Subject: Fan-cooled servo motor for our 140 mm axis mount

We build belt-driven machine axes and need a fan-cooled synchronous servo motor for them, about 3,000 a year. Our present motors overheat when an axis holds its load at rest. The motor must hold 35.2 Nm at standstill without a time limit in workshop air of up to 40 °C, give 79.7 Nm at peak, and reach 6,000 rpm. Our drives run on 400 V mains and do not weaken the field. We will choose the drive's current rating to suit the motor.

The mount follows IEC flange FF165, but is 140 mm square with 11 mm holes: spigot 130 j6, four holes on a 165 mm circle. The plain shaft end is 32 k6 by 58 mm with an M10 centre thread. The belt pulls with 2,000 N at the middle of that end. At a mean 900 rpm the bearings should last 15,000 hours.

There is room for 500 mm of length, shaft and plugs included, 175 mm of width and 240 mm of height. The motor may weigh 23 kg. Coolant splashes about, so its body must meet IP65. The rotor should be balanced to ISO 21940 G2.5.

Our cables end in an M40 power plug, an M17 encoder plug and an EN 175301-803 form A plug with 230 V for the fan. The drive reads an absolute encoder of 20 bits over 4,096 turns and a Pt1000 in the winding. A fitter must be able to change the fan without opening the motor, and to open the rear without losing the encoder's setting.

This is a middle-priced product. The maker is a motor builder with its own machining and winding. It has nobody to lace windings by hand, and its one soldering robot reaches a stator from one end only.

---

**What standstill asks of the cooling**

The hard case is 35.2 Nm at rest. All the copper loss then arises while the shaft stands still, so a fan on the shaft would move no air. The fan needs its own motor. A 130 mm axial fan is 50 mm deep; set on a side of a 139 mm body it would make 189 mm, over the 175 mm allowed. It goes behind the motor, where 500 mm of length leaves room, and blows forward through a sheet steel shroud.

The housing is an aluminium extrusion with a stepped channel in each corner. The channels carry the air and clear the mounting screws' heads. Between shroud and housing there are 6 mm at each side.

**Torque within a 130 mm core**

The stator core is 130 mm across and 116 mm long, with 12 teeth and a 71 mm bore. The rotor has ten poles. It measures 69.6 mm over its sleeve, which leaves an air gap of 0.7 mm. At its surface, 35.2 Nm is 35.2 / 0.0348 = 1,010 N.

A distributed winding would have to be laced into the slots. Instead each tooth carries one coil, wound on a moulded bobbin outside the motor. The teeth have no shoes, so the bobbins slide on from the bore and latch. Six wedge-shaped coils go in first and pass the bare neighbouring teeth by 1.0 mm. Six straight-sided coils then fill the spaces, with 0.3 mm to spare.

Open slots have a price: they drive eddy currents in the magnets, an estimated 400 W at 6,000 rpm if these were solid. Each magnet is therefore bonded from eight insulated slices, which should bring this down to about 42 W.

**6,000 rpm on 400 V**

A phase has two parallel paths, each of a 28-turn and a 32-turn coil in 1.6 mm wire. With warm magnets I estimate 0.297 V s a phase, so 41 A give 3 × 0.297 × 41 = 36.5 Nm. Peak torque needs about 107 A.

At 6,000 rpm and 41 A a warm motor needs an estimated 367 V between lines, and one with cold magnets 388 V. More turns would allow a smaller drive, but 66 a path would need 388 × 66 / 60 = 427 V. Sixty it is, and the customer buys a larger drive.

Each wire carries 20.5 A on 2.01 mm², or 10.2 A/mm². A phase has about 0.105 ohm when hot, so the loss is 3 × 41² × 0.105 = 530 W. To carry that off with air 15 K warmer, the fan must move 530 / (1,200 × 15) = 0.029 m³/s.

**Twenty-four wire ends, one robot**

Both ends of every coil stand in slotted posts on its bobbin, all on one circle at the rear. A moulded ring guides them through funnels into three phase bars, a star bar and six links, all of 4 × 1 mm copper. The bars lie on terraces 2 mm apart, so an inner bar's fingers pass over the outer bars with 1 mm between. The robot reaches all 24 wire ends from behind. A pin header goes in together with the phase bars, soldered to them beforehand, and everything is then potted in epoxy under vacuum.

**A rotor that stays round and smooth**

Forty magnets sit in four rows on flats of the laminated core. With 12 teeth and ten poles the cogging repeats every 6 degrees, so rows set 3 degrees apart oppose each other. One lamination serves all rows, because turned over it gives the other angle.

At 6,000 rpm a magnet pulls with 0.0164 kg × 0.032 m × 628² = 207 N. A row of ten puts about 38 MPa into the 0.3 mm glass fibre sleeve, against the several hundred MPa that such banding bears even when hot.

G2.5 allows a 4.5 kg rotor 2.5 / 628 × 4,500 = 18 g mm. Brass rings at both ends of the core are drilled to reach it.

**Belt pull and bearings**

The pull acts 52.5 mm in front of the front bearing's middle, and the bearings are 172 mm apart. The front one carries 2,000 × 224.5 / 172 = 2,610 N and the rear one 610 N. A 6207 rated 27 kN then has a basic life of (27 / 2.61)³ = 1,107 million turns, or 20,500 h at 900 rpm. At the circlip groove the pull bends the shaft with 2,000 × 44 / 3,530 = 25 MPa. Tripled for the notch, that is 75 MPa, against about 250 MPa that C45 endures.

It is the fixed bearing. A shoulder and a circlip hold its inner ring, and a screwed steel retainer holds its outer ring in the flange. The rear 6205 floats against a wave spring: 81.5 N/mm × 2 mm = 163 N. An O-ring in its seat keeps the outer ring from creeping.

**Holding the core in aluminium**

The core is 0.2 mm larger than its bore, and the housing is shrunk on at 180 °C. At 100 °C aluminium has outgrown steel by 130 × 11.5e-6 × 80 = 0.12 mm, so 0.08 mm of the nominal fit remains. Through a 4.5 mm wall that still presses with about 3 MPa and holds over 1,000 Nm. The bore's H7 can take another 0.04 mm, which leaves over 500 Nm, against 79.7 Nm. The core's own limits are still to be set.

**Keeping coolant out and leads in order**

A fluorocarbon lip seal runs on the shaft. Beside a belt pulley no oil wets its lip, so a grease filling or a dry-running seal must be chosen with the seal's maker before release. O-rings seal the flange and the rear shield, and gaskets seal the cover, the connectors and the fan socket. The cover's gasket is squeezed from 1.5 to 1.2 mm. Four bare metal feet set that gap and earth the cover.

Three 6 mm² phase leads and the earth lead run half a turn round the encoder, which gives the slack to draw the cover off. The phase leads end in a keyed, latched plug on the stator's header. The Pt1000's pair uses the same plug.

**Processes at 3,000 a year**

- Laminations: 696,000 of each kind pay for progressive dies. Bonding varnish on the strip replaces rivets and welds.
- Housing: extruded, then bored from the rear in one chucking, so that its seats are concentric.
- Front flange: its corners are thick, so it is gravity die cast in A356 and machined.
- Rear shield, cover and fan housing: pressure die cast with thin, drafted walls.
- Shroud: punched and folded, since a die for a casting 196 mm long would buy nothing here. A gap in its floor lets the press brake's punch out at the last bend; a spot welded strip closes it.
- Shaft: C45, turned and ground.

Bearings, seals, encoder, connectors, fan and magnets are bought.

**Assembly and service**

The wound stator goes into the hot housing and is potted. The flange, with its bearing, is pressed onto the balanced rotor, and a fixture leads both into the stator against the magnets' pull. Then follow the rear shield, encoder, wired cover and fan unit.

Four M4 screws free the fan unit. An 84 mm slot in the shroud lets it slide back past the connectors, whose feet span 80 mm. The rear shield is pressed into the housing and carries the encoder, so the encoder keeps its setting when the cover comes off.

**Check against the request**

- 35.2 Nm at standstill: to be tested in 40 °C air, with the shaft stopped where one phase carries its crest of 58 A and makes twice its mean loss. The calculation gives 36.5 Nm at 41 A, and less with hotter magnets. The fan's flow against the shroud's resistance, and that phase's temperature, must be worked out first. The stator's plug and header are rated 57 A, too little for that crest, and must be replaced by stronger ones.
- 79.7 Nm peak: about 83 Nm estimated at 107 A, to be tested. On 400 V it lasts only to about 4,900 rpm.
- 6,000 rpm on 400 V without field weakening: to be tested. At 41 A and with cold magnets the calculation leaves 12 V, which the drive's own voltage drop may use up. Mains 10% low give 360 V, too little for 41 A at that speed. Before the winding is released, the buyer must say what torque the axis needs at 6,000 rpm, and on what lowest mains voltage; if it takes 41 A, the coils must have fewer turns of thicker wire, and the drive, the stator's plug and its header must be rated for more current.
- 2,000 N and 15,000 h at 900 rpm: met in fatigue, 20,500 h basic life. The grease's life isn't shown; it has to be calculated from the bearings' temperature. At a steady 3,000 rpm the basic life would be only 6,150 h.
- Size: met with the connectors facing rearward, about 452 × 155 × 209 mm over fan plug and connectors, against 500 × 175 × 240 mm. The M40 plug isn't in the model; it must reach no more than 147 mm behind its receptacle.
- Mass: met by estimate, 20.5 kg against 23 kg.
- IP65: to be tested.
- G2.5: checked on every rotor after drilling.
- Shaft end: met but for its tolerance, which starts at 32.000 mm where k6 starts at 32.002 mm. Before release its limits must be changed to 32.002 and 32.018 mm.
- Plugs, encoder and Pt1000: met in type and resolution. The buyer must still name the encoder's protocol and the plugs' pin assignment.
- FF165 flange: met but for the spigot. It is js6, whose limits lie 0.0015 mm below those of j6, and it is 4 mm high, where FF165 has 3.5 mm. Before release its limits must be changed to 129.989 and 130.014 mm, and its height to 3.5 mm.
- Fan change and rear access: met.
- Price: not costed, so a middle price isn't shown; the costing must precede release. The sliced magnets and the 107 A drive are what this layout costs.

Lasting torque falls as speed rises, because iron and eddy losses add to the copper's. That curve has to be measured.

design.py (build123d, millimetres) builds the pieces and their assembly, and ends with product, the parts list, where each made piece names the folder of its shop programs. Its other words: bodies: what moves as one, the first standing still; joins: how the copies of a body hold; joints: a tree, each at 0 in the pose drawn; after: joints that move first; holds_by: the pair that keeps a setting, or hand, or load; flexible: thin and springy; stops: copies that meet at the end of a range; cables: drawn only; order: each copy with the way it comes from, and how far; show: about six seconds of the product at work; stands: false if it is held, hung or bolted down; mounted: what a wall, door or bench holds; part_of: the larger machine; in_place: wound, tied or threaded where it sits; yearly: how many are made in a year; spec: the ratings, loads, sizes and flows of such a product; drives: what moves each axis; tools: tool points with their payload; tolerances: datums, sizes and fits that matter, by piece. Part 1 of 3:

FILE: design.py
"""Fan-cooled synchronous servo motor, 140 mm flange: 35.2 Nm at standstill, 6,000 rpm.

Round pieces are built about Z, the shaft's axis, with +Z toward the shaft end and +Y up.
Stations (names that end in _Z) are measured along that axis from the flange face.
"""
from functools import cache
from math import acos, atan2, cos, degrees, radians, sin, tan

from build123d import *


# ---------------------------------------------------------------- general
AXIS_HEIGHT = 77
STOCK = 0.6  # left on castings where they are machined
WALL_DRAFT, CORE_DRAFT = 1, 2  # degrees
PILOT_PLAY, SHIELD_PRESS = 0.03, 0.1
CLEARANCE_HOLE = {3: 3.4, 4: 4.5, 5: 5.5, 6: 6.6}
PITCH = {3: 0.5, 4: 0.7, 5: 0.8, 6: 1, 10: 1.5}
ORING_CORD, ORING_GROOVE_W, ORING_GROOVE_DEPTH = 2, 2.7, 1.6

# ---------------------------------------------------------------- front flange, IEC 60072 FF165
FLANGE_W, FLANGE_T, FLANGE_CORNER_R = 140, 18, 12
SPIGOT_D, SPIGOT_H = 130, 4
MOUNT_PCD, MOUNT_HOLE_D = 165, 11
RECESS_D, RECESS_CHAMFER = 102, 2.5
RECESS_Z, WEB_Z = -5, -10
FLANGE_SCREW_PCD, FLANGE_SCREW_ANGLES = 142, [a + q for q in range(0, 360, 90) for a in (30, 60)]
FLANGE_CBORE_D, FLANGE_CBORE_Z, SCALLOP_D = 11, -6.5, 15
PILOT_L, PILOT_WALL, PILOT_ORING_Z = 8, 5.5, -21.5
SEAL_D, SEAL_W, SEAL_Z, SEAL_BOSS_D, SEAL_BOSS_Z = 52, 7, -10, 60, -2.5  # seat of a DIN 3760 seal; the boss clears a chamfered hub
LIP_D, LIP_Z, CLIP_ROOM_D = 47, -12, 63  # the press sleeve and the opened circlip pass the lip
# Shaft load, at the middle of the shaft end: 2,000 N puts 2,610 N on the front bearing (C = 27 kN). Its basic life is 20,000 h at a mean 900 rpm;
# clean and greased, its modified life to ISO 281 is 33,000 h at 3,000 rpm and 24,000 h at 6,000 rpm.
FRONT_BEARING, FRONT_BEARING_Z = (35, 72, 17), -32  # 6207, the largest outside diameter that the retainer's screws leave room for
FRONT_HUB_D, FRONT_HUB_Z = 82, -31.8  # the bearing stands 0.2 proud, so that the retainer clamps it; screws at 2.5 Nm
RETAINER_PCD, RETAINER_T, RETAINER_D, RETAINER_EAR_D = 86, 6, 82, 14
RETAINER_CBORE_D, RETAINER_CBORE_Z, RETAINER_BOSS_D = 10, -9.5, 15
RETAINER_PLAY, RETAINER_LUG_H, RETAINER_LUG_W = 0.5, 2, 7  # four lugs centre the retainer by its ears
BONDED_SEAL = (5.7, 9, 1)  # under the heads of the retainer screws
FIXTURE_PCD, FIXTURE_HOLE_D, FIXTURE_HOLE_DEPTH = 72, 4, 2.5
RIB_T, FLANGE_STOCK = 3, 1.1

# ---------------------------------------------------------------- housing
HOUSING_L, HOUSING_HALF = 182.5, 69.5
TOP_FLAT_HALF, SIDE_FLAT_HALF = 42, 27.5
CHANNEL = [(65.5, 44, 1.5), (53, 44.5, 1.5), (53, 50, 1), (49, 50.5, 1.5)]  # stepped corner: x, y, radius
SHOULDER = [(45.5, 66.5, 1.2), (TOP_FLAT_HALF, 67, 0.8)]
EXTRUDED_BORE, FRONT_BORE, STATOR_BORE, SHIELD_BORE = 125, 128, 130, 133
RELIEF_DEPTH, RELIEF_L = 0.5, 4
FLANGE_THREAD_L, COVER_THREAD_L = 16, 13
COVER_SCREW_PCD, COVER_SCREW_ANGLES = 145, [30, 150, 210, 330]
NOTCH_ANGLE, NOTCH_W, NOTCH_R, NOTCH_DEPTH = 60, 3.2, 71, 5.5  # takes the pin that clocks the rear shield
HOUSING_END_Z = -FLANGE_T - HOUSING_L

# ---------------------------------------------------------------- stator
SHEET_T, SHEETS, STACK_Z = 0.5, 232, -52
STACK_L = SHEET_T * SHEETS
STACK_MID_Z, STACK_END_Z = STACK_Z - STACK_L / 2, STACK_Z - STACK_L
TEETH, STATOR_D, STATOR_ID = 12, STATOR_BORE + 0.2, 71  # the shrink fit keeps 0.1 with the housing at 100 degrees C
TOOTH_TIP_W, TOOTH_ROOT_W, SLOT_R = 10, 11, 58.5
LATCH_R, LATCH_DEPTH, LATCH_LAND, LATCH_RAMP, LATCH_L = 36.1, 0.5, 0.5, 1, 40
YOKE_NOTCH_D = 4
BOBBIN_WALL, BOBBIN_END_WALL, BOBBIN_PLAY, BOBBIN_END_PLAY = 0.9, 1.4, 0.1, 0.5
BOBBIN_TIP_L, BOBBIN_ROOT_L = {"wedge": 126, "straight": 133}, 133
BOBBIN_TIP_R, BOBBIN_ROOT_R = LATCH_R + BOBBIN_PLAY, SLOT_R - BOBBIN_PLAY
COIL_TIP_R, COIL_ROOT_R = BOBBIN_TIP_R + BOBBIN_WALL, BOBBIN_ROOT_R - BOBBIN_WALL
COIL_HALF, COIL_GAP = {"wedge": 12.2, "straight": 11.9}, 0.3  # over the wrap; wedge coils pass the bare teeth by 1.0, then straight ones go between them
WRAP_T = 0.2  # aramid tape round each coil: two layers part the coils in every slot
# Wound for 6,000 rpm on a 400 V drive, at 41 A lasting and 107 A peak. A phase has two paths, each of a wedge coil and a straight one.
# The wire is 1.71 over its enamel. It lies in three layers, with 0.3 left for its bow: 11, 9 and 8 turns on a wedge bobbin, 11, 11 and 10 on a straight one.
TURNS, WIRE_D = {"wedge": 28, "straight": 32}, 1.6
TURN_GRAMS = 5  # the copper of a mean turn
TAIL_X, TAIL_R, TAIL_AT, TAIL_OUT = 6, 59.3, 63, 0.5  # both ends of a coil stand in slotted posts on its bobbin
POST_W, POST_L, POST_H, POST_SLOT_W = 5, 6, 2.2, WIRE_D - 0.02
TRACK_R = {"U": 39, "V": 44, "W": 49, "star": 54}  # terraces of the ring: an inner bar's fingers pass over the outer bars
PAIR_ANGLES = {"U": (120, 300), "V": (60, 240), "W": (180, 360)}  # U, V, W in this order turn the shaft clockwise, seen facing its end (IEC 60034-8)
BAR_W, BAR_T, BAR_HOLE_D, BAR_PLAY, BAR_EYE_D = 4, 1, WIRE_D + 0.4, 0.3, 4.6
RING_WALL, RING_STEP, RING_OUT_R, RING_SKIRT_H, RING_HOLE_D, RING_FUNNEL_D = 1.5, 2, 63, 3, WIRE_D + 0.3, 3.6
RING_Z = STACK_MID_Z - BOBBIN_ROOT_L / 2
SENSOR_ANGLE, SENSOR_D, SENSOR_L, SENSOR_Z = 225, 3, 18, -168.5
POTTING_Z, POTTING_END_Z, POTTING_ID = -40, -186, 71.4
HEADER_Y, HEADER_Z, HEADER_X, HEADER_W, HEADER_H, HEADER_WALL, HEADER_FLOOR = -48.5, -185.5, (-19, 12.5), 12, 21, 1.5, 7
HEADER_PITCH, HEADER_PIN_D, HEADER_TAIL_L, STATOR_PLUG_L = 7.62, 2.5, 6.5, 10
CATCH_W, CATCH_L, CATCH_H, LATCH_T = 8, 2.5, 0.6, 1.2
HEADER_PINS = {"U": (-HEADER_PITCH, 0), "V": (0, 0), "W": (HEADER_PITCH, 0)}
HEADER_SENSOR_PINS, HEADER_SENSOR_PIN_D, HEADER_SENSOR_TAIL = {"plus": (-15, -2), "minus": (-15, 2)}, 1, 3
PLUG_CONTACT_D = {HEADER_PIN_D: 4.5, HEADER_SENSOR_PIN_D: 2}  # by pin

# ---------------------------------------------------------------- rotor
SHAFT_END_D, SHAFT_END_L = 32, 58  # IEC 60072 shaft end, k6
CENTRE_THREAD_L, CENTRE_SINK_D = 22, 15  # DIN 332 centre hole M10
SEAL_TRACK_D = 34.85  # within the seal's 35 h11; the bearing passes over it without touching
CLIP_GROOVE_D, CLIP_GROOVE_W, CLIP_T = 33, 1.6, 1.5  # DIN 471
RING_SEAT_D, CORE_SEAT_D, REAR_NECK_D, STUB_D = 42, 45, 32, 12
RING_SEAT_END_Z, REAR_JOURNAL_END_Z, STUB_END_Z, STUB_THREAD_L = -176, -204, -222, 14
UNDERCUT_W, UNDERCUT_DEPTH = 2, 0.3
KEY_W, KEY_H, KEY_L, KEY_DEPTH = 8, 7, 110, 4  # DIN 6885 A
KEYWAY_W = KEY_W - 0.03  # P9
POLES, ROWS, STAGGER, CORE_FLAT_R, NUB_H = 10, 4, 3, 29.5, 0.8
# The open slots would drive 400 W of eddy currents in solid magnets at 6,000 rpm and 41 A. In eight insulated slices it is 42 W, or 14 K on the rotor.
# Peak current then puts under 670 kA/m on 99% of a magnet, which bears 780 kA/m at 140 degrees C.
MAGNET_W, MAGNET_H, MAGNET_EDGE_H, MAGNET_L, MAGNET_SLICES = 18, 5, 2.6, 28.9, 8
CORE_NOTCH_D, CORE_NOTCH_ANGLE = 3.2, 165  # offsets the keyway's void; lying to one side
ROTOR_D, SLEEVE_T = 2 * (CORE_FLAT_R + MAGNET_H), 0.3
END_RING_T, END_RING_PRESS, BALANCE_PCD, BALANCE_D, BALANCE_DEPTH = 6, 0.08, 56, 4, 3

# ---------------------------------------------------------------- rear shield and encoder
REAR_BEARING, REAR_BEARING_Z = (25, 52, 15), -203  # 6205
SHIELD_SINK = 0.5  # below the housing's end, so that the cover's gasket bears on the housing alone
SHIELD_Z = HOUSING_END_Z + SHIELD_SINK
SHIELD_SEAT_L, SHIELD_RIM_L, SHIELD_RIM_ID, SHIELD_STEP_PLAY, SHIELD_ORING_AT = 6, 12.5, 122, 0.1, 9.3
SHIELD_WEB_T, SHIELD_HUB_D, SHIELD_HUB_L, SHIELD_BOSS_L, SHIELD_HOLE_D = 4, 62, 13, 8.5, 36
CREEP_RING_AT = 4.5  # an O-ring in the seat keeps the floating ring from creeping
# Three waves of 42 x 51 x 0.6 give 82 N/mm: 163 N at 1,230 MPa as fitted, and 125 to 180 N over the gap's limits of 1.8 to 2.45.
SPRING_ID, SPRING_OD, SPRING_T, SPRING_FREE_H, SPRING_GAP = 42, 51, 0.6, 4, 2
SEAT_FLOOR = REAR_BEARING_Z - SPRING_GAP - SHIELD_Z
SHIELD_RIB_ANGLES, SHIELD_RIB_H, SHIELD_PAD_D, SHIELD_PAD_H = (35, 90, 145, 215, 325), 9, 9, 8
WINDOW_PLAY = 1.5  # round the stator's header
ARM_SCREW_X, EARTH_R, EARTH_ANGLE = 39, 48, 235
PULLER_R, PULLER_ANGLES = 48, (145, 325)  # M5 threads by which the shield is drawn out
DOWEL_R, DOWEL_ANGLES, DOWEL_D, DOWEL_L = 60, (35, 215), 4, 12
CLOCK_PIN_D, CLOCK_PIN_L, CLOCK_PIN_R, CLOCK_PIN_AT = 3, 8, 61.5, 3
ENCODER_D, ENCODER_Z, ENCODER_BODY_L, ENCODER_CAP_L, ENCODER_HUB_D, ENCODER_HUB_FLOOR = 48, -211, 20, 12, 17, 4
ARM_T = 0.4

# ---------------------------------------------------------------- rear cover
GASKET_T, GASKET_GAP = 1.5, 1.2
STOP_X, STOP_Y, STOP_R, STOP_PLAY = 58, 30, 70.5, 0.8  # four bare feet at the screws set the squeeze and earth the cover on the housing's bare end
COVER_Z = HOUSING_END_Z - GASKET_GAP
COVER_L, COVER_BOX_L, COVER_BOX_HALF, COVER_PLATE_T = 61, 48, 45, 8
COVER_WALL, COVER_TOP_WALL, COVER_RIB_W, COVER_RIB_T = 3.5, 5, 7, 9.7
PAD_RIB_H, PAD_THREAD_L, PAD_CORE_L = 8.5, 5.6, 6.7  # ribs under the pad keep the connectors' threads blind
SPACER_SCREW_R, SPACER_BOSS_D, SPACER_BOSS_H, SIDE_THREAD_L = 51, 9, 7.5, 6.2
CONNECTOR_Z, POWER_X, SIGNAL_X = -224, 20, -26
POWER_BASE_W, POWER_SCREW_PITCH, POWER_HOLE_D = 40, 32, 24
SIGNAL_BASE_W, SIGNAL_SCREW_PITCH, SIGNAL_HOLE_D = 28, 22.6, 16
PAD_GASKET_T, PAD_GASKET_GAP, BASE_TOP = 1, 0.8, 5.5
GROMMET_L, GROMMET_WALL = 8, 1
POWER_COLLAR_TOP, POWER_AXIS_H, POWER_TOP, POWER_BARREL_D = 23, 41, 61, 41
POWER_LIP_X, POWER_TIP_X, POWER_INSERT_X = -53, -70.5, -48
POWER_COLLAR_D, POWER_NOSE_H = 39, 39.5
POWER_PLAN = [(-20, 0), (-17, 12), (-9, 17), (1, 17.8), (9, 14.5), (15, 8.5), (19.3, 4), (20.3, 0)]  # half of the column, from above
POWER_STATIONS = [(-51.5, 19.2, 2), (-39, 20.5, 2.8), (-29, 20.3, 5.5), (-20, 18.6, 9), (-11, 15.5, 13)]  # x, half width, half of the flat top
POWER_WEB, POWER_WEB_TOP = [(-23, 12), (-23, 17.2, 1), (-15, 16, 8), (-8, 16.8), (-8, 12)], 56
POWER_LID_SCREWS = [(15.5, 0, 56.5), (-27, 17, 49), (-27, -17, 49)]
POWER_PINS = {"U": (9, 0), "V": (4, -8), "W": (-4, -8), "earth": (-9, 0), "plus": (4, 8), "minus": (-4, 8)}
SIGNAL_COLLAR_TOP, SIGNAL_AXIS_H, SIGNAL_TOP = 10, 20, 32.5
SIGNAL_LIP_X, SIGNAL_TIP_X, SIGNAL_INSERT_X = -25.5, -36, -21
SIGNAL_LID_SCREWS = [(7.5, 8.5, 29.5), (7.5, -8.5, 29.5)]
SIGNAL_RIBS = [(4.5, 12.2), (4.5, -12.2), (11.5, 6), (11.5, -6)]
POWER_SWIVEL, SIGNAL_SWIVEL = (-218, 38), (-50, 230)  # each as far as its neighbour lets it; alone they turn about 330 degrees

# ---------------------------------------------------------------- shroud and fan
SHROUD_Z, SHROUD_L, SHROUD_W, SHROUD_H, SHROUD_CHAMFER = -142, 196, 155, 149, 23.5
SHROUD_T, BEND_R, FAN_Y = 2, 1, -2.5
SHROUD_END_Z = SHROUD_Z - SHROUD_L
SHROUD_SLOT_W, SHROUD_SLOT_L, SHROUD_SLOT_R = 84, 103, 5
FLOOR_GAP_W = 60  # the brake's punch passes here at the last bend
FLOOR_LAP = 15
SIDE_SCREW_Z, CHAMFER_SCREW_Z = -206, -262
DIMPLE_DEPTH = SHROUD_W / 2 - SHROUD_T - HOUSING_HALF
DIMPLE_FLOOR_D = 20  # the turret's emboss has walls of 45 degrees
CHAMFER_R = (SHROUD_W / 2 + SHROUD_H / 2 + FAN_Y - SHROUD_CHAMFER) * cos(radians(45))
SPACER_W, SPACER_T, SPACER_TAB_L = 15, 4, 22
WASHER_D, WASHER_T = 12, 1
FAN_PLATE_T, FAN_PLATE_AT, FAN_FLANGE_T, FAN_SCREW_PCD = 3, 8, 4, 158
FAN_PLATE_PLAY, FAN_TAB_W, FAN_TAB_L, FAN_TAB_BEND_R = 0.8, 22, 22, 3
FAN_D, FAN_BORE, FAN_RIM_L, GRILLE_L = 139, 133, 29, 45
GRILLE_HUB_D, GRILLE_RINGS, GRILLE_DEPTH, GRILLE_BAR_T = 73, (47, 57.5), 7, 2
FAN_FLOOR_T, FAN_MOTOR_PCD = 3, 50
PAD_LEAN, PAD_W, PAD_L, PAD_TOP, PAD_T, PAD_CORNER_R = 30, 52, 42.5, 73, 5, 6
DUCT_W, DUCT_WALL, FAN_LEAD_HOLE_D, FAN_LEAD_AT = 16, 2.5, 10, -34
SOCKET_AT, SOCKET_W, SOCKET_H, SOCKET_SCREW_PITCH = -27, 30, 20, 20  # EN 175301-803 form A
PLUG_W, PLUG_H, PLUG_LID_T, GLAND_D, GLAND_H, GLAND_REACH = 27, 29.5, 2, 19, 20, 29.5
FAN_LEAD_D, FAN_LEAD_SIDES, FAN_EARTH_X, FAN_EARTH_THREAD_L = 1.8, (2.4, -2.4, 0), 5.5, 4.9
FAN_SPOT_D, FAN_SPOT_X, FAN_SPOT_DEPTH = 10, 4.1, 0.3  # bare spot face under the earth lug
IMPELLER_D, BLADES, FAN_MOTOR_D, FAN_BASE_L, FAN_BELL_L = 130, 7, 66, 9, 40
FAN_SEAT = GRILLE_DEPTH - GRILLE_L

UP = (Align.CENTER, Align.CENTER, Align.MIN)
DOWN = (Align.CENTER, Align.CENTER, Align.MAX)
CUT = Mode.SUBTRACT
FLIP = Rot(X=180)


# ================================================================ helpers
def polar(r, angle):
    return r * cos(radians(angle)), r * sin(radians(angle))


def turn(point, angle):
    x, y, *rest = point
    c, s = polar(1, angle)
    return (x * c - y * s, x * s + y * c, *rest)


def lean(depth, angle=CORE_DRAFT):
    """What a drafted wall gains over its depth."""
    return abs(depth) * tan(radians(angle))


def quartered(corners):
    """A whole outline from the corners of its first quarter."""
    half = corners + [(-x, y, *r) for x, y, *r in corners[::-1]]
    return half + [(-x, -y, *r) for x, y, *r in half]


def outline(corners, plane=Plane.XY):
    """A sketch through corners (x, y) or (x, y, radius)."""
    area = sum(a[0] * b[1] - a[1] * b[0] for a, b in zip(corners, corners[1:] + corners[:1]))
    with BuildSketch() as sketch:
        Polygon(*[c[:2] for c in (corners if area > 0 else corners[::-1])], align=None)
        for x, y, *radius in corners:
            if radius:
                fillet(sketch.vertices().sort_by_distance((x, y, 0))[0], radius[0])
    return plane * sketch.sketch


def half_section(corners):
    """A sketch of (radius, z) corners, to be revolved about Z."""
    return outline(corners, Plane.XZ)


def oblong(width, length, radius, plane):
    with BuildSketch(plane) as sketch:
        RectangleRounded(width, length, radius)
    return sketch.sketch


def drilled(thread_l, size):
    """Depth of the core hole under a blind thread."""
    return thread_l + 3 * PITCH[size]


def blind_hole(size, thread_l, depth=None, flat=False):
    """The room of a tapped hole that runs from z = 0 toward -Z: thread, core hole and drill point."""
    core, depth = (size - PITCH[size]) / 2, depth or drilled(thread_l, size)
    with BuildPart() as hole:
        revolve(half_section([(0, 0), (size / 2, 0), (size / 2, -thread_l), (core, -thread_l), (core, -depth), (0, -depth - (0 if flat else core * tan(radians(20))))]), Axis.Z)
    return hole.part


def groove(radius, middle):
    """Corners of an O-ring groove in a pilot, toward -Z."""
    root, half = radius - ORING_GROOVE_DEPTH, ORING_GROOVE_W / 2
    return [(radius, middle + half), (root, middle + half), (root, middle - half), (radius, middle - half)]


FLANGE_SCREWS = [polar(FLANGE_SCREW_PCD / 2, a) for a in FLANGE_SCREW_ANGLES]
COVER_SCREWS = [polar(COVER_SCREW_PCD / 2, a) for a in COVER_SCREW_ANGLES]
DIAGONALS = range(45, 360, 90)
MOUNT_HOLES = [polar(MOUNT_PCD / 2, a) for a in DIAGONALS]
RETAINER_SCREWS = [polar(RETAINER_PCD / 2, a) for a in DIAGONALS]
FIXTURE_HOLES = [polar(FIXTURE_PCD / 2, a) for a in (60, 180, 300)]
DOWELS = [polar(DOWEL_R, a) for a in DOWEL_ANGLES]
ARM_SCREWS = [(ARM_SCREW_X, 0), (-ARM_SCREW_X, 0)]
EARTH_SCREW = polar(EARTH_R, EARTH_ANGLE)
PULLER_HOLES = [polar(PULLER_R, a) for a in PULLER_ANGLES]
SPACER_ANGLES = (45, 135)
SPACER_SCREWS = [polar(SPACER_SCREW_R, a) for a in SPACER_ANGLES]
FAN_SCREWS = [polar(FAN_SCREW_PCD / 2, a) for a in COVER_SCREW_ANGLES]
FAN_MOTOR_SCREWS = [polar(FAN_MOTOR_PCD / 2, a) for a in DIAGONALS]


def square(pitch):
    return [(x * pitch / 2, y * pitch / 2) for x in (1, -1) for y in (1, -1)]


# ================================================================ front flange
FLANGE_FACE_PROFILE = [(SPIGOT_D / 2 - 0.5, SPIGOT_H), (SPIGOT_D / 2, SPIGOT_H - 0.5), (SPIGOT_D / 2, 0), (FLANGE_W * 0.7, 0)]
SEAL_PROFILE = [(SEAL_D / 2 + 0.5, SEAL_BOSS_Z), (SEAL_D / 2, SEAL_BOSS_Z - 1), (SEAL_D / 2, SEAL_Z), (LIP_D / 2, SEAL_Z)]
PILOT_R, PILOT_END_Z = (FRONT_BORE - PILOT_PLAY) / 2, -FLANGE_T - PILOT_L
PILOT_PROFILE = [(PILOT_R - 0.5, PILOT_END_Z), (PILOT_R, PILOT_END_Z + 1), (PILOT_R, -FLANGE_T), (FLANGE_W * 0.7, -FLANGE_T)]
FRONT_SEAT_R, FRONT_SEAT_Z = FRONT_BEARING[1] / 2, FRONT_BEARING_Z + FRONT_BEARING[2]
FRONT_SEAT_PROFILE = [(FRONT_SEAT_R + 0.5, FRONT_HUB_Z), (FRONT_SEAT_R, FRONT_HUB_Z + 1), (FRONT_SEAT_R, FRONT_SEAT_Z), (CLIP_ROOM_D / 2, FRONT_SEAT_Z),
                      (CLIP_ROOM_D / 2, LIP_Z), (LIP_D / 2, LIP_Z), (LIP_D / 2, SEAL_Z)]
LUG_R, LUG_END_Z = (RETAINER_PCD + RETAINER_EAR_D + RETAINER_PLAY) / 2, FRONT_HUB_Z - RETAINER_LUG_H
LUG_PROFILE = [(LUG_R + 0.5, LUG_END_Z), (LUG_R, LUG_END_Z + 0.5), (LUG_R, FRONT_HUB_Z)]
RECESS_MOUTH = [(RECESS_D / 2 + RECESS_CHAMFER, SPIGOT_H), (RECESS_D / 2, SPIGOT_H - RECESS_CHAMFER)]


@cache
def flange_casting():
    """The flange as it leaves the die."""
    hub_end, pilot_end, pocket_r = FRONT_HUB_Z - FLANGE_STOCK, PILOT_END_Z - FLANGE_STOCK, PILOT_R - PILOT_WALL
    lip, seal, room, seat = (d / 2 - FLANGE_STOCK for d in (LIP_D, SEAL_D, CLIP_ROOM_D, FRONT_BEARING[1]))
    with BuildPart() as flange:
        extrude(oblong(FLANGE_W, FLANGE_W, FLANGE_CORNER_R, Plane.XY.offset(FLANGE_STOCK)), -FLANGE_T - 2 * FLANGE_STOCK, taper=WALL_DRAFT)
        Cylinder(pocket_r + 2, 3 * FLANGE_T, mode=CUT)
        revolve(half_section([
            (lip - 0.1, (SEAL_Z + LIP_Z) / 2), (lip, LIP_Z - FLANGE_STOCK), (room - lean(4), LIP_Z - FLANGE_STOCK), (room, FRONT_SEAT_Z - FLANGE_STOCK),
            (seat - lean(FRONT_BEARING[2]), FRONT_SEAT_Z - FLANGE_STOCK), (seat, hub_end), (FRONT_HUB_D / 2, hub_end),
            (FRONT_HUB_D / 2 + lean(hub_end - WEB_Z), WEB_Z, 1.5), (pocket_r - lean(pilot_end - WEB_Z), WEB_Z, 1.5), (pocket_r, pilot_end),
            (PILOT_R + FLANGE_STOCK, pilot_end), (PILOT_R + FLANGE_STOCK + lean(PILOT_L), -FLANGE_T - FLANGE_STOCK), (SPIGOT_D / 2 + FLANGE_STOCK + lean(SPIGOT_H), FLANGE_STOCK),
            (SPIGOT_D / 2 + FLANGE_STOCK, SPIGOT_H + FLANGE_STOCK), (RECESS_D / 2 + lean(SPIGOT_H - RECESS_Z, 5), SPIGOT_H + FLANGE_STOCK), (RECESS_D / 2, RECESS_Z, 1.5),
            (SEAL_BOSS_D / 2 + lean(4, 5), RECESS_Z, 1), (SEAL_BOSS_D / 2, SEAL_BOSS_Z + FLANGE_STOCK), (seal, SEAL_BOSS_Z + FLANGE_STOCK),
            (seal - lean(SEAL_W), SEAL_Z + FLANGE_STOCK), (lip, SEAL_Z + FLANGE_STOCK)]), Axis.Z)
        with BuildSketch(Plane.XY.offset(RECESS_Z - 1)):  # pads of the retainer screws
            with PolarLocations(RETAINER_PCD / 2 + 3, 4, 45):
                SlotCenterToCenter(6, RETAINER_BOSS_D)
        extrude(amount=SEAL_BOSS_Z - RECESS_Z + 0.5, taper=5)
        with BuildSketch(Plane.XY.offset(WEB_Z + 1)):  # their posts
            with Locations(RETAINER_SCREWS):
                Circle(6.5)
        extrude(amount=hub_end - WEB_Z - 1, taper=CORE_DRAFT)
        with BuildSketch(Plane.XY.offset(WEB_Z + 1)):  # lugs round the retainer
            with PolarLocations(LUG_R + 0.5, 4, 45):
                RectangleRounded(RETAINER_LUG_W + 1, RETAINER_LUG_W, 1.5)
        extrude(amount=LUG_END_Z - FLANGE_STOCK - WEB_Z - 1, taper=CORE_DRAFT)
        with BuildSketch(Plane.XY.offset(WEB_Z + 1)):  # ribs
            with PolarLocations((FRONT_HUB_D / 2 + pocket_r) / 2, 4):
                Rectangle(pocket_r - FRONT_HUB_D / 2 + 4, RIB_T + 1)
            with PolarLocations((LUG_R + pocket_r) / 2 + 1, 4, 45):
                Rectangle(pocket_r - LUG_R + 2, RIB_T + 1)
        extrude(amount=PILOT_END_Z - WEB_Z + 2, taper=CORE_DRAFT)
        with BuildSketch(Plane.XY.offset(-FLANGE_T - FLANGE_STOCK)):  # cored mounting holes
            with Locations(MOUNT_HOLES):
                Circle(MOUNT_HOLE_D / 2 - 0.3)
        extrude(amount=FLANGE_T + 2 * FLANGE_STOCK, taper=CORE_DRAFT, mode=CUT)
    return flange.part


@cache
def make_front_flange():
    with BuildPart() as flange:
        add(flange_casting())
        revolve(half_section([(RECESS_D / 2, SPIGOT_H + 2), *RECESS_MOUTH[::-1], *FLANGE_FACE_PROFILE, (FLANGE_W * 0.7, SPIGOT_H + 2)]), Axis.Z, mode=CUT)
        revolve(half_section([(0, 1), (SEAL_BOSS_D / 2 + 2, 1), (SEAL_BOSS_D / 2 + 2, SEAL_BOSS_Z), *SEAL_PROFILE[:-1], *FRONT_SEAT_PROFILE[::-1],
                              *LUG_PROFILE[::-1], (PILOT_R, LUG_END_Z), (PILOT_R, LUG_END_Z - 2), (0, LUG_END_Z - 2)]), Axis.Z, mode=CUT)
        revolve(half_section([(PILOT_R - 7, PILOT_END_Z - 2), (PILOT_R - 7, PILOT_END_Z), *PILOT_PROFILE[:2], *groove(PILOT_R, PILOT_ORING_Z)[::-1],
                              *PILOT_PROFILE[2:], (FLANGE_W * 0.7, PILOT_END_Z - 2)]), Axis.Z, mode=CUT)
        with Locations(MOUNT_HOLES):
            Hole(MOUNT_HOLE_D / 2)
        with Locations(FLANGE_SCREWS):
            Cylinder(SCALLOP_D / 2, SPIGOT_H, align=UP, mode=CUT)
            Cylinder(FLANGE_CBORE_D / 2, -FLANGE_CBORE_Z, align=DOWN, mode=CUT)
            Hole(CLEARANCE_HOLE[6] / 2)
        with Locations(RETAINER_SCREWS):
            Cylinder(RETAINER_CBORE_D / 2, -RETAINER_CBORE_Z, align=DOWN, mode=CUT)
            Hole(CLEARANCE_HOLE[5] / 2)
        with Locations([(x, y, RECESS_Z) for x, y in FIXTURE_HOLES]):
            Cylinder(FIXTURE_HOLE_D / 2, FIXTURE_HOLE_DEPTH, align=DOWN, mode=CUT)
    return flange.part


def retainer_sketch():
    with BuildSketch() as sketch:
        Circle(RETAINER_D / 2)
        with Locations(RETAINER_SCREWS):
            Circle(RETAINER_EAR_D / 2)
        fillet([v for v in sketch.vertices() if abs(Vector(v).length - RETAINER_D / 2) < 0.01 and abs(v.Y) > 1], 3)
        Circle(CLIP_ROOM_D / 2, mode=CUT)
    return sketch.sketch


def make_bearing_retainer():
    with BuildPart() as retainer:
        extrude(retainer_sketch(), RETAINER_T)
        with Locations(RETAINER_SCREWS):
            Hole(5 / 2)
    return retainer.part


# ================================================================ housing
HOUSING_OUTLINE = quartered([(HOUSING_HALF, SIDE_FLAT_HALF, 4), *CHANNEL, *SHOULDER, (TOP_FLAT_HALF, HOUSING_HALF, 0.8)])
STATOR_SHOULDER = STACK_Z + FLANGE_T
SHIELD_SHOULDER = SHIELD_SINK + SHIELD_SEAT_L - HOUSING_L
HOUSING_BORE_PROFILE = [  # from the rear end forward; z = 0 is the front end
    (SHIELD_BORE / 2 + 0.4, -HOUSING_L), (SHIELD_BORE / 2, 1 - HOUSING_L), (SHIELD_BORE / 2, SHIELD_SHOULDER),
    (STATOR_BORE / 2 + 0.5, SHIELD_SHOULDER), (STATOR_BORE / 2, SHIELD_SHOULDER + 1.3), (STATOR_BORE / 2, STATOR_SHOULDER - RELIEF_L),
    (STATOR_BORE / 2 + RELIEF_DEPTH, STATOR_SHOULDER - RELIEF_L / 2), (STATOR_BORE / 2 + RELIEF_DEPTH, STATOR_SHOULDER), (FRONT_BORE / 2, STATOR_SHOULDER),
    (FRONT_BORE / 2, -1.5), (FRONT_BORE / 2 + 0.6, 0)]


def make_housing():
    with BuildPart() as housing:
        extrude(outline(HOUSING_OUTLINE), -HOUSING_L)
        revolve(half_section([(0, -HOUSING_L), *HOUSING_BORE_PROFILE, (0, 0)]), Axis.Z, mode=CUT)
        with Locations(FLANGE_SCREWS):
            add(blind_hole(6, FLANGE_THREAD_L), mode=CUT)
        with Locations([(x, y, -HOUSING_L) for x, y in COVER_SCREWS]):
            add(blind_hole(5, COVER_THREAD_L), rotation=(180, 0, 0), mode=CUT)
        with BuildSketch(Plane.XY.offset(-HOUSING_L)):
            with PolarLocations(NOTCH_R - 5, 1, NOTCH_ANGLE):
                SlotOverall(10, NOTCH_W)
        extrude(amount=NOTCH_DEPTH, mode=CUT)
    return housing.part


# ================================================================ stator
TOOTH_PITCH = 360 / TEETH


def tooth_half(r):
    """Half the width of a tooth at a distance r from the axis."""
    return (TOOTH_TIP_W + (TOOTH_ROOT_W - TOOTH_TIP_W) * (r - STATOR_ID / 2) / (SLOT_R - STATOR_ID / 2)) / 2


def slot_corners():
    """The slot between the teeth at 0 and 30 degrees, open to the bore, with a latch notch in each flank."""
    mouth, land, ramp = STATOR_ID / 2 - 2, LATCH_R + LATCH_LAND, LATCH_R + LATCH_LAND + LATCH_RAMP
    flank = [(mouth, tooth_half(mouth)), (LATCH_R, tooth_half(LATCH_R)), (LATCH_R, tooth_half(LATCH_R) - LATCH_DEPTH),
             (land, tooth_half(land) - LATCH_DEPTH), (ramp, tooth_half(ramp)), (SLOT_R, tooth_half(SLOT_R), 0.3)]
    return [*flank, (SLOT_R, SLOT_R * tan(radians(TOOTH_PITCH / 2)), 5), *[turn((x, -y, *r), TOOTH_PITCH) for x, y, *r in flank[::-1]]]


@cache
def stator_sketch():
    with BuildSketch() as sketch:
        Circle(STATOR_D / 2)
        Circle(STATOR_ID / 2, mode=CUT)
        slot = outline(slot_corners())
        with PolarLocations(0, TEETH):
            add(slot, mode=CUT)
        with PolarLocations(STATOR_D / 2, TEETH):
            Circle(YOKE_NOTCH_D / 2, mode=CUT)
    return sketch.sketch


def make_stator_lamination():
    with BuildPart() as lamination:
        extrude(stator_sketch(), SHEET_T)
    return lamination.part


TUBE_L = STACK_L + 2 * (BOBBIN_END_PLAY + BOBBIN_PLAY + BOBBIN_END_WALL)
SLANT_SIN, SLANT_COS = sin(radians(TOOTH_PITCH)), cos(radians(TOOTH_PITCH))
WEDGE_KNEE_R = (COIL_HALF["wedge"] * SLANT_COS + COIL_HALF["straight"] + COIL_GAP) / SLANT_SIN


def tube_half(r):
    return tooth_half(r) + BOBBIN_PLAY + BOBBIN_WALL


def coil_half(kind, r):
    """A wedge coil narrows toward the tooth's tip, along the side of its straight neighbour."""
    beside = (r * SLANT_SIN - COIL_HALF["straight"] - COIL_GAP) / SLANT_COS
    return min(COIL_HALF[kind], beside) if kind == "wedge" else COIL_HALF[kind]


def bobbin_section(r, grow=0):
    """The outside of the bobbin's tube at r, or of the winding that lies so thick on it. Z points up the tooth, Y along the stack."""
    return oblong(2 * (tube_half(r) + grow), TUBE_L + 2 * grow, BOBBIN_END_WALL + grow, Plane.XY.offset(r))


def bobbin_blank(kind):
    """Tube, flanges and wire posts, without the hole for the tooth."""
    with BuildPart() as blank:
        loft([bobbin_section(COIL_TIP_R), bobbin_section(COIL_ROOT_R)])
        extrude(oblong(2 * coil_half(kind, BOBBIN_TIP_R), BOBBIN_TIP_L[kind], 4, Plane.XY.offset(BOBBIN_TIP_R)), BOBBIN_WALL)
        extrude(oblong(2 * COIL_HALF[kind], BOBBIN_ROOT_L, 3, Plane.XY.offset(COIL_ROOT_R)), BOBBIN_WALL)
        with BuildSketch(Plane.XY.offset(BOBBIN_ROOT_R)):
            with Locations([(side * TAIL_X, (POST_L - BOBBIN_ROOT_L) / 2) for side in (1, -1)]):
                Rectangle(POST_W, POST_L)
        extrude(amount=POST_H)
    return blank.part


def bobbin_core():
    """The room for the tooth. The two latches stand at mid-length, where the long walls can bow."""
    land = LATCH_R + LATCH_LAND
    latch = [(tooth_half(r) + BOBBIN_PLAY - depth, r) for r, depth in ((BOBBIN_TIP_R, LATCH_DEPTH), (land, LATCH_DEPTH), (land + 1.2 * LATCH_RAMP, -0.2 * LATCH_DEPTH), (BOBBIN_TIP_R, -0.2))]
    with BuildPart() as core:
        for r in (BOBBIN_TIP_R, BOBBIN_ROOT_R):
            with BuildSketch(Plane.XY.offset(r)):
                Rectangle(2 * (tooth_half(r) + BOBBIN_PLAY), STACK_L + 2 * (BOBBIN_END_PLAY + lean(r - BOBBIN_TIP_R, 0.6)))
        loft()
        for side in (1, -1):
            extrude(outline([(side * x, z) for x, z in latch], Plane.XZ), LATCH_L / 2, both=True, mode=CUT)
    return core.part


@cache
def make_bobbin(kind):
    with BuildPart() as bobbin:
        add(bobbin_blank(kind))
        add(bobbin_core(), mode=CUT)
        with BuildSketch(Plane.XY.offset(COIL_ROOT_R)):  # slots that grip the wire
            with Locations([(side * TAIL_X, WIRE_D - TAIL_AT) for side in (1, -1)]):
                Rectangle(POST_SLOT_W, POST_L, align=(Align.CENTER, Align.MAX))
        extrude(amount=BOBBIN_WALL + POST_H, mode=CUT)
    return bobbin.part


def on_tooth(angle):
    """From the bobbin's frame to that of the stack, whose middle is at z = 0."""
    return Location(Plane((0, 0, 0), x_dir=polar(1, angle + 90), z_dir=polar(1, angle)))


def seat(track):
    """The terrace on which a bar lies, from the ring's front face. The links share the star bar's."""
    return -RING_WALL - RING_STEP * list(TRACK_R)[::-1].index(track)


def winding(kind, inset):
    """All that lies so far inside the skin of a wrapped coil."""
    rows = [COIL_TIP_R, WEDGE_KNEE_R, COIL_ROOT_R] if kind == "wedge" else [COIL_TIP_R, COIL_ROOT_R]
    with BuildPart() as body:
        loft([bobbin_section(r, coil_half(kind, r) - tube_half(r) - inset) for r in rows], ruled=True)
    return body.part


def coil_tails(track):
    """Both ends of the wire, out through the root flange and back along the posts to their bars."""
    with BuildPart() as tails:
        for x, bar in ((-TAIL_X, track), (TAIL_X, "star")):
            end = seat(bar) - BAR_T - TAIL_OUT - BOBBIN_ROOT_L / 2
            with BuildLine() as path:
                FilletPolyline((x, -TAIL_AT, COIL_ROOT_R - 1), (x, -TAIL_AT, TAIL_R), (x, end, TAIL_R), radius=WIRE_D)
            with BuildSketch(Plane((x, -TAIL_AT, COIL_ROOT_R - 1))):
                Circle(WIRE_D / 2)
            sweep(path=path.wire())
    return tails.part


@cache
def make_coil(track):
    """A wedge coil runs from a phase bar to a link, a straight one from that link to the star bar. The turns are one solid"""
    with BuildPart() as coil:
        add(winding("straight" if track == "star" else "wedge", WRAP_T))
        loft([bobbin_section(COIL_TIP_R), bobbin_section(COIL_ROOT_R)], mode=CUT)
        add(coil_tails(track))
    return coil.part


@cache
def make_coil_wrap(kind):
    with BuildPart() as wrap:
        add(winding(kind, 0))
        add(winding(kind, WRAP_T), mode=CUT)
    return wrap.part


WEDGE_ANGLES = [a for angles in PAIR_ANGLES.values() for a in angles]
STRAIGHT_ANGLES = [a + TOOTH_PITCH for a in WEDGE_ANGLES]
TAIL_ANGLE, TAIL_CIRCLE_R = degrees(atan2(TAIL_X, TAIL_R)), Vector(TAIL_X, TAIL_R).length
LINK_PITCH = 2 * polar(TAIL_CIRCLE_R, TOOTH_PITCH / 2 - TAIL_ANGLE)[1]
LINK_R = polar(TAIL_CIRCLE_R, TOOTH_PITCH / 2 - TAIL_ANGLE)[0]
PIN_AT = {phase: (x, HEADER_Y - y) for phase, (x, y) in HEADER_PINS.items()}
PIN_ANGLE = {phase: degrees(atan2(y, x)) % 360 for phase, (x, y) in PIN_AT.items()}
BAR_TAILS = {phase: [a - TAIL_ANGLE for a in (second, first + 360)] for phase, (first, second) in PAIR_ANGLES.items()}
BAR_TAILS["star"] = [a + TAIL_ANGLE for a in range(270, 571, 60)]  # open at the sensor


def bar_blank(name):
    """An arc with a finger out to each of its coils, and on a phase bar an eye for the header's pin."""
    r, angles = TRACK_R[name], BAR_TAILS[name] + ([PIN_ANGLE[name]] if name in PIN_AT else [])
    with BuildSketch() as sketch:
        with BuildLine(mode=Mode.PRIVATE) as path:
            CenterArc((0, 0), r, min(angles) - 1, max(angles) - min(angles) + 2)
        SlotArc(path.edge(), BAR_W)
        for angle in BAR_TAILS[name]:
            with PolarLocations((r + 1 + TAIL_CIRCLE_R) / 2, 1, angle):
                SlotCenterToCenter(TAIL_CIRCLE_R - r - 1, BAR_W)
        if name in PIN_AT:
            pin_r = Vector(PIN_AT[name]).length
            with PolarLocations(pin_r, 1, PIN_ANGLE[name]):
                if pin_r > r:
                    Rectangle(pin_r - r, BAR_W, align=(Align.MAX, Align.CENTER))
                    Circle(BAR_EYE_D / 2)
    return sketch.sketch


def bar_sketch(name):
    with BuildSketch() as sketch:
        add(bar_blank(name))
        with Locations([polar(TAIL_CIRCLE_R, a) for a in BAR_TAILS[name]]):
            Circle(BAR_HOLE_D / 2, mode=CUT)
        if name in PIN_AT:
            with Locations(PIN_AT[name]):
                Circle(HEADER_PIN_D / 2 + 0.1, mode=CUT)
    return sketch.sketch


def make_bar(name):
    with BuildPart() as bar:
        extrude(bar_sketch(name), BAR_T, dir=(0, 0, 1))
    return bar.part


def link_sketch(holes=True):
    with BuildSketch() as sketch:
        SlotCenterToCenter(LINK_PITCH, BAR_W)
        if holes:
            with GridLocations(LINK_PITCH, 0, 2, 1):
                Circle(BAR_HOLE_D / 2, mode=CUT)
    return sketch.sketch


def make_coil_link():
    with BuildPart() as link:
        extrude(link_sketch(), BAR_T)
    return link.part


def on_links(z):
    """The links' places, each between a wedge coil and its straight neighbour."""
    return [Location((*polar(LINK_R, a + TOOTH_PITCH / 2), z + seat("star") - BAR_T), (0, 0, a + TOOTH_PITCH / 2 + 90)) for a in WEDGE_ANGLES]


SENSOR_AT = polar(TRACK_R["star"], SENSOR_ANGLE)
RING_RISERS = [(TRACK_R[track] - BAR_W / 2 - BAR_PLAY, seat(track)) for track in TRACK_R]
RING_BACK = [RING_RISERS[0], *[c for r, z in RING_RISERS[1:] for c in ((r, z - RING_STEP), (r, z))]]


@cache
def ring_blank():
    """A terraced tray. Its skirt centres it on the wire posts, and three pairs of ribs clock it between them."""
    (bore_r, floor), *steps = RING_BACK
    front = [(bore_r, floor + RING_WALL), *[(r - RING_WALL, z + RING_WALL) for r, z in steps]]
    skirt = RING_OUT_R - RING_WALL
    with BuildPart() as ring:
        revolve(half_section([*RING_BACK, (RING_OUT_R, -RING_WALL), (RING_OUT_R - 0.1, RING_SKIRT_H), (skirt + 0.1, RING_SKIRT_H), (skirt, 0), *front[::-1]]), Axis.Z)
        with BuildSketch():
            with PolarLocations(skirt - 0.8, 3):
                with GridLocations(0, 2 * TAIL_X - POST_W - 1.6, 1, 2):
                    Rectangle(2.6, 1.2)
        extrude(amount=RING_SKIRT_H - 0.5)
    return ring.part


@cache
def make_interconnection_ring():
    with BuildPart() as ring:
        add(ring_blank())
        with Locations([polar(TAIL_CIRCLE_R, a + side * TAIL_ANGLE) for a in WEDGE_ANGLES + STRAIGHT_ANGLES for side in (1, -1)]):
            CounterSinkHole(RING_HOLE_D / 2, RING_FUNNEL_D / 2, 2 * RING_WALL, 90)  # funnels for the wires
        with Locations(list(PIN_AT.values())):
            Hole(HEADER_PIN_D / 2 + 0.15)
        with Locations(SENSOR_AT):
            Hole(SENSOR_D / 2 + 0.05)
    return ring.part


def make_temperature_sensor():
    with BuildPart() as sensor:
        Cylinder(SENSOR_D / 2, SENSOR_L, align=DOWN)
        fillet(sensor.edges().sort_by(Axis.Z)[-1], 1)
    return sensor.part


def header_section(inset, z, keyed=False):
    """Z points rearward from the header's foot. Two cut corners let the plug in one way only."""
    (left, right), half = HEADER_X, HEADER_W / 2 - inset
    left, right, cut = left + inset, right - inset, 2
    end = [(right - cut, -half), (right, cut - half), (right, half - cut), (right - cut, half)] if keyed else [(right, -half, 1), (right, half, 1)]
    return outline([*end, (left, half, 1), (left, -half, 1)], Plane.XY.offset(z))

HEADER_POLES = [(xy, HEADER_PIN_D) for xy in HEADER_PINS.values()] + [(xy, HEADER_SENSOR_PIN_D) for xy in HEADER_SENSOR_PINS.values()]
HEADER_PIN_L, HEADER_SENSOR_PIN_L = HEADER_H - 2 + HEADER_TAIL_L, HEADER_H - 3 - HEADER_SENSOR_TAIL


def make_stator_header():
    with BuildPart() as header:
        extrude(header_section(0, 0), HEADER_H)
        extrude(header_section(HEADER_WALL, HEADER_FLOOR, True), HEADER_H, mode=CUT)
        with Locations((HEADER_X[0], 0)):  # lays the sensor pins' tails bare
            Box(2 * (HEADER_SENSOR_PINS["plus"][0] + 2.5 - HEADER_X[0]), HEADER_W, HEADER_FLOOR - 2, align=UP, mode=CUT)
        side, low = HEADER_W / 2, HEADER_H - CATCH_L
        extrude(outline([(side, low), (side + CATCH_H, low), (side + CATCH_H, low + 0.7), (side, HEADER_H)], Plane.YZ), CATCH_W / 2, both=True)
        for xy, d in HEADER_POLES:
            with Locations(xy):
                Hole(d / 2)
    return header.part


def make_stator_plug():
    """Its latch hooks under the header's catch."""
    side, top, hook = HEADER_W / 2, HEADER_H + STATOR_PLUG_L, HEADER_H - CATCH_L - 0.05
    inner, outer = side + CATCH_H + 0.1, side + CATCH_H + 0.1 + LATCH_T
    latch = [(side, top), (outer, top), (outer, hook - 2), (inner, hook - 2), (side + 0.1, hook - 0.5), (side + 0.1, hook), (inner, hook), (inner, top - 1.5), (side, top - 1.5)]
    with BuildPart() as plug:
        extrude(header_section(HEADER_WALL + 0.05, HEADER_FLOOR + 0.2, True), HEADER_H - HEADER_FLOOR)
        extrude(header_section(0, HEADER_H), STATOR_PLUG_L)
        extrude(outline(latch, Plane.YZ), CATCH_W / 2, both=True)
        for xy, d in HEADER_POLES:
            with Locations(xy):
                Hole(PLUG_CONTACT_D[d] / 2)
    return plug.part


def make_plug_contact(pin_d):
    """A socket contact with the crimp for its lead."""
    with BuildPart() as contact:
        Cylinder(PLUG_CONTACT_D[pin_d] / 2, HEADER_H + STATOR_PLUG_L - HEADER_FLOOR - 1, align=UP)
        Cylinder(pin_d / 2, HEADER_H - HEADER_FLOOR - 1, align=UP, mode=CUT)
    return contact.part


def make_potting():
    """The resin round coil ends, bars and the header's foot, in the slots and in the yoke's notches; z = 0 is the middle of the stack."""
    front, rear, ring, half = POTTING_Z - STACK_MID_Z, POTTING_END_Z - STACK_MID_Z, RING_Z - STACK_MID_Z, STACK_L / 2
    header = Pos(0, HEADER_Y, HEADER_Z - STACK_MID_Z) * FLIP
    teeth = [(a, "wedge", phase) for phase, angles in PAIR_ANGLES.items() for a in angles] + [(a, "straight", "star") for a in STRAIGHT_ANGLES]
    bobbins, coils = {kind: bobbin_blank(kind) for kind in COIL_HALF}, {kind: winding(kind, 0) for kind in COIL_HALF}
    tails, link, body = {track: coil_tails(track) for track in TRACK_R}, link_sketch(False), make_stator_header()
    bars = [Pos(Z=ring + seat(name) - BAR_T) * bar_blank(name) for name in TRACK_R] + [place * link for place in on_links(ring)]
    pin, sensor = make_pin(HEADER_PIN_D, HEADER_PIN_L), make_temperature_sensor()
    tray, stack = ring_blank(), stator_sketch()
    with BuildPart() as resin:
        revolve(half_section([(POTTING_ID / 2, front), (FRONT_BORE / 2, front), (FRONT_BORE / 2, half), (STATOR_BORE / 2, half), (STATOR_BORE / 2, rear), (POTTING_ID / 2, rear)]), Axis.Z)
        extrude(stack, half, both=True, mode=CUT)
        add([on_tooth(a) * bobbins[kind] for a, kind, _ in teeth], mode=CUT)
        add([on_tooth(a) * coils[kind] for a, kind, _ in teeth], mode=CUT)
        add(Pos(Z=ring) * tray, mode=CUT)
        for bar in bars:
            extrude(bar, BAR_T, dir=(0, 0, 1), mode=CUT)
        add([on_tooth(a) * tails[track] for a, _, track in teeth], mode=CUT)
        add([header * Pos(*xy, -HEADER_TAIL_L) * pin for xy in HEADER_PINS.values()], mode=CUT)
        add([header * body, Pos(*SENSOR_AT, SENSOR_Z - STACK_MID_Z) * sensor], mode=CUT)
    return resin.part


# ================================================================ rotor
FRONT_JOURNAL_R = FRONT_BEARING[0] / 2
REAR_SHOULDER_Z = REAR_BEARING_Z + REAR_BEARING[2]
SHAFT_STEPS = [  # diameter, from, to, chamfer at the open end
    (SHAFT_END_D, SHAFT_END_L, 0, 1),
    (SEAL_TRACK_D, 0, FRONT_SEAT_Z, 0.3),
    (FRONT_BEARING[0], FRONT_SEAT_Z, FRONT_BEARING_Z, 0.05),
    (RING_SEAT_D + END_RING_PRESS, FRONT_BEARING_Z, STACK_Z, 0.5),
    (CORE_SEAT_D - 0.05, STACK_Z, STACK_END_Z, 0.3),
    (RING_SEAT_D + END_RING_PRESS, RING_SEAT_END_Z, STACK_END_Z, 0.5),
    (REAR_NECK_D, REAR_SHOULDER_Z, RING_SEAT_END_Z, 0.5),
    (REAR_BEARING[0], REAR_JOURNAL_END_Z, REAR_SHOULDER_Z, 0.8),
    (STUB_D - 0.01, STUB_END_Z, REAR_JOURNAL_END_Z, 0.5)]
CORE_STEP = 4
UNDERCUTS = [SHAFT_STEPS[k] for k in (2, 3, 5, 7)]  # run-outs for the grinding wheel


def shaft_profile(steps):
    """Corners from an end of the shaft toward its middle."""
    return [c for d, start, end, edge in steps for c in ((d / 2 - edge, start), (d / 2, start + (edge if end > start else -edge)), (d / 2, end))]


def make_shaft():
    core_r = SHAFT_STEPS[CORE_STEP][0] / 2
    front, rear = shaft_profile(SHAFT_STEPS[:CORE_STEP + 1])[:-1], shaft_profile(SHAFT_STEPS[:CORE_STEP:-1])
    with BuildPart() as shaft:
        revolve(half_section([(0, SHAFT_END_L), *front, (core_r, STACK_END_Z + 0.3), (core_r - 0.3, STACK_END_Z), *rear[::-1], (0, STUB_END_Z)]), Axis.Z)
        for d, start, end, _ in UNDERCUTS:
            far = end + (UNDERCUT_W if start > end else -UNDERCUT_W)
            revolve(half_section([(d / 2 - UNDERCUT_DEPTH, end), (d / 2 + 1, end), (d / 2 + 1, far), (d / 2 - UNDERCUT_DEPTH, far)]), Axis.Z, mode=CUT)
        revolve(half_section([(CLIP_GROOVE_D / 2, FRONT_SEAT_Z), (FRONT_JOURNAL_R + 1, FRONT_SEAT_Z), (FRONT_JOURNAL_R + 1, FRONT_SEAT_Z + CLIP_GROOVE_W),
                              (CLIP_GROOVE_D / 2, FRONT_SEAT_Z + CLIP_GROOVE_W)]), Axis.Z, mode=CUT)
        with BuildSketch(Plane((CORE_SEAT_D / 2 - KEY_DEPTH, 0, STACK_MID_Z), x_dir=(0, 0, 1), z_dir=(1, 0, 0))):
            SlotOverall(KEY_L, KEYWAY_W)
        extrude(amount=KEY_DEPTH, mode=CUT)
        with Locations((0, 0, SHAFT_END_L)):
            add(blind_hole(10, CENTRE_THREAD_L), mode=CUT)
            Cone(0, CENTRE_SINK_D / 2, CENTRE_SINK_D / 2 / tan(radians(30)), align=DOWN, mode=CUT)
        with Locations(Location((0, 0, STUB_END_Z), (180, 0, 0))):
            add(blind_hole(5, STUB_THREAD_L), mode=CUT)
            Cone(0, 3.25, 3.25 / tan(radians(30)), align=DOWN, mode=CUT)
    return shaft.part


def make_key():
    with BuildPart() as key:
        with BuildSketch():
            SlotOverall(KEY_L, KEY_W)
        extrude(amount=KEY_H)
    return key.part


def rotor_corners():
    """Ten flats for the magnets with a nub between them, half the stagger off the keyway: turned over, a lamination gives the other rows."""
    half = MAGNET_W / 2 + 0.1
    flat = [(CORE_FLAT_R + NUB_H, -half - 0.2), (CORE_FLAT_R, -half), (CORE_FLAT_R, half), (CORE_FLAT_R + NUB_H, half + 0.2)]
    return [turn(c, STAGGER / 2 + k * 360 / POLES) for k in range(POLES) for c in flat]


KEYWAY_CORNERS = [(CORE_SEAT_D / 2 - 2, -KEY_W / 2 - 0.03), (CORE_SEAT_D / 2 + KEY_H - KEY_DEPTH + 0.4, -KEY_W / 2 - 0.03, 0.3),
                  (CORE_SEAT_D / 2 + KEY_H - KEY_DEPTH + 0.4, KEY_W / 2 + 0.03, 0.3), (CORE_SEAT_D / 2 - 2, KEY_W / 2 + 0.03)]
CORE_NOTCH = polar(CORE_SEAT_D / 2, CORE_NOTCH_ANGLE)


def make_rotor_lamination():
    with BuildPart() as lamination:
        extrude(outline(rotor_corners()), SHEET_T)
        Hole(CORE_SEAT_D / 2)
        extrude(outline(KEYWAY_CORNERS), SHEET_T, mode=CUT)
        with Locations(CORE_NOTCH):
            Hole(CORE_NOTCH_D / 2)
    return lamination.part


def make_magnet():
    """Crowned: its edges are half as thick as its middle. Its bonded slices are one solid"""
    half = MAGNET_W / 2
    with BuildPart() as magnet:
        with BuildSketch():
            with BuildLine():
                Polyline((MAGNET_EDGE_H, half), (0, half), (0, -half), (MAGNET_EDGE_H, -half))
                ThreePointArc((MAGNET_EDGE_H, -half), (MAGNET_H, 0), (MAGNET_EDGE_H, half))
            make_face()
        extrude(amount=MAGNET_L / 2, both=True)
    return magnet.part


def make_ring(bore, outside, length):
    with BuildPart() as ring:
        Cylinder(outside / 2, length, align=UP)
        Hole(bore / 2)
    return ring.part


END_RING_OUTSIDE = [(ROTOR_D / 2 - 0.3, 0), (ROTOR_D / 2, 0.3), (ROTOR_D / 2, END_RING_T - 1), (ROTOR_D / 2 - 1, END_RING_T)]
END_RING_BORE = [(RING_SEAT_D / 2 + 0.5, 0), (RING_SEAT_D / 2, 0.5), (RING_SEAT_D / 2, END_RING_T - 0.5), (RING_SEAT_D / 2 + 0.5, END_RING_T)]
# The finished rotor is balanced in two planes to ISO 21940 G2.5, 9 g mm a plane, by drilling its rings; five holes of 6 x 5 take out 150 g mm.
BALANCE_HOLES = [polar(BALANCE_PCD / 2, 180)]  # each rotor gets its own; this one trues a rotor of nominal sizes


def make_end_ring():
    with BuildPart() as ring:
        revolve(half_section(END_RING_OUTSIDE + END_RING_BORE[::-1]), Axis.Z)
        with Locations([(x, y, END_RING_T) for x, y in BALANCE_HOLES]):
            Cylinder(BALANCE_D / 2, BALANCE_DEPTH, align=DOWN, mode=CUT)
    return ring.part


# ================================================================ rear shield; z = 0 is its rear face
RIM_R, REAR_SEAT_R = (SHIELD_BORE + SHIELD_PRESS) / 2, REAR_BEARING[1] / 2
STEP_R = (STATOR_BORE - SHIELD_STEP_PLAY) / 2  # carries the O-ring, which so passes neither the press seat nor its notch
RIM_PROFILE = [(STEP_R - 0.5, SHIELD_RIM_L), (STEP_R, SHIELD_RIM_L - 0.5), (STEP_R, SHIELD_SEAT_L), (RIM_R - 0.3, SHIELD_SEAT_L), (RIM_R, SHIELD_SEAT_L - 0.5), (RIM_R, 0)]
CLOCK_PIN = Location(Plane((*polar(CLOCK_PIN_R, NOTCH_ANGLE), CLOCK_PIN_AT), z_dir=polar(1, NOTCH_ANGLE)))
REAR_SEAT_PROFILE = [(REAR_SEAT_R + 0.5, SHIELD_HUB_L), (REAR_SEAT_R, SHIELD_HUB_L - 1), (REAR_SEAT_R, SEAT_FLOOR), (SHIELD_HOLE_D / 2, SEAT_FLOOR), (SHIELD_HOLE_D / 2, -SHIELD_BOSS_L)]
SHIELD_BOSS_PROFILE = [(SHIELD_HUB_D / 2 - 0.5, -SHIELD_BOSS_L), (SHIELD_HUB_D / 2, 0.5 - SHIELD_BOSS_L), (SHIELD_HUB_D / 2, 0), (RIM_R + 2, 0)]
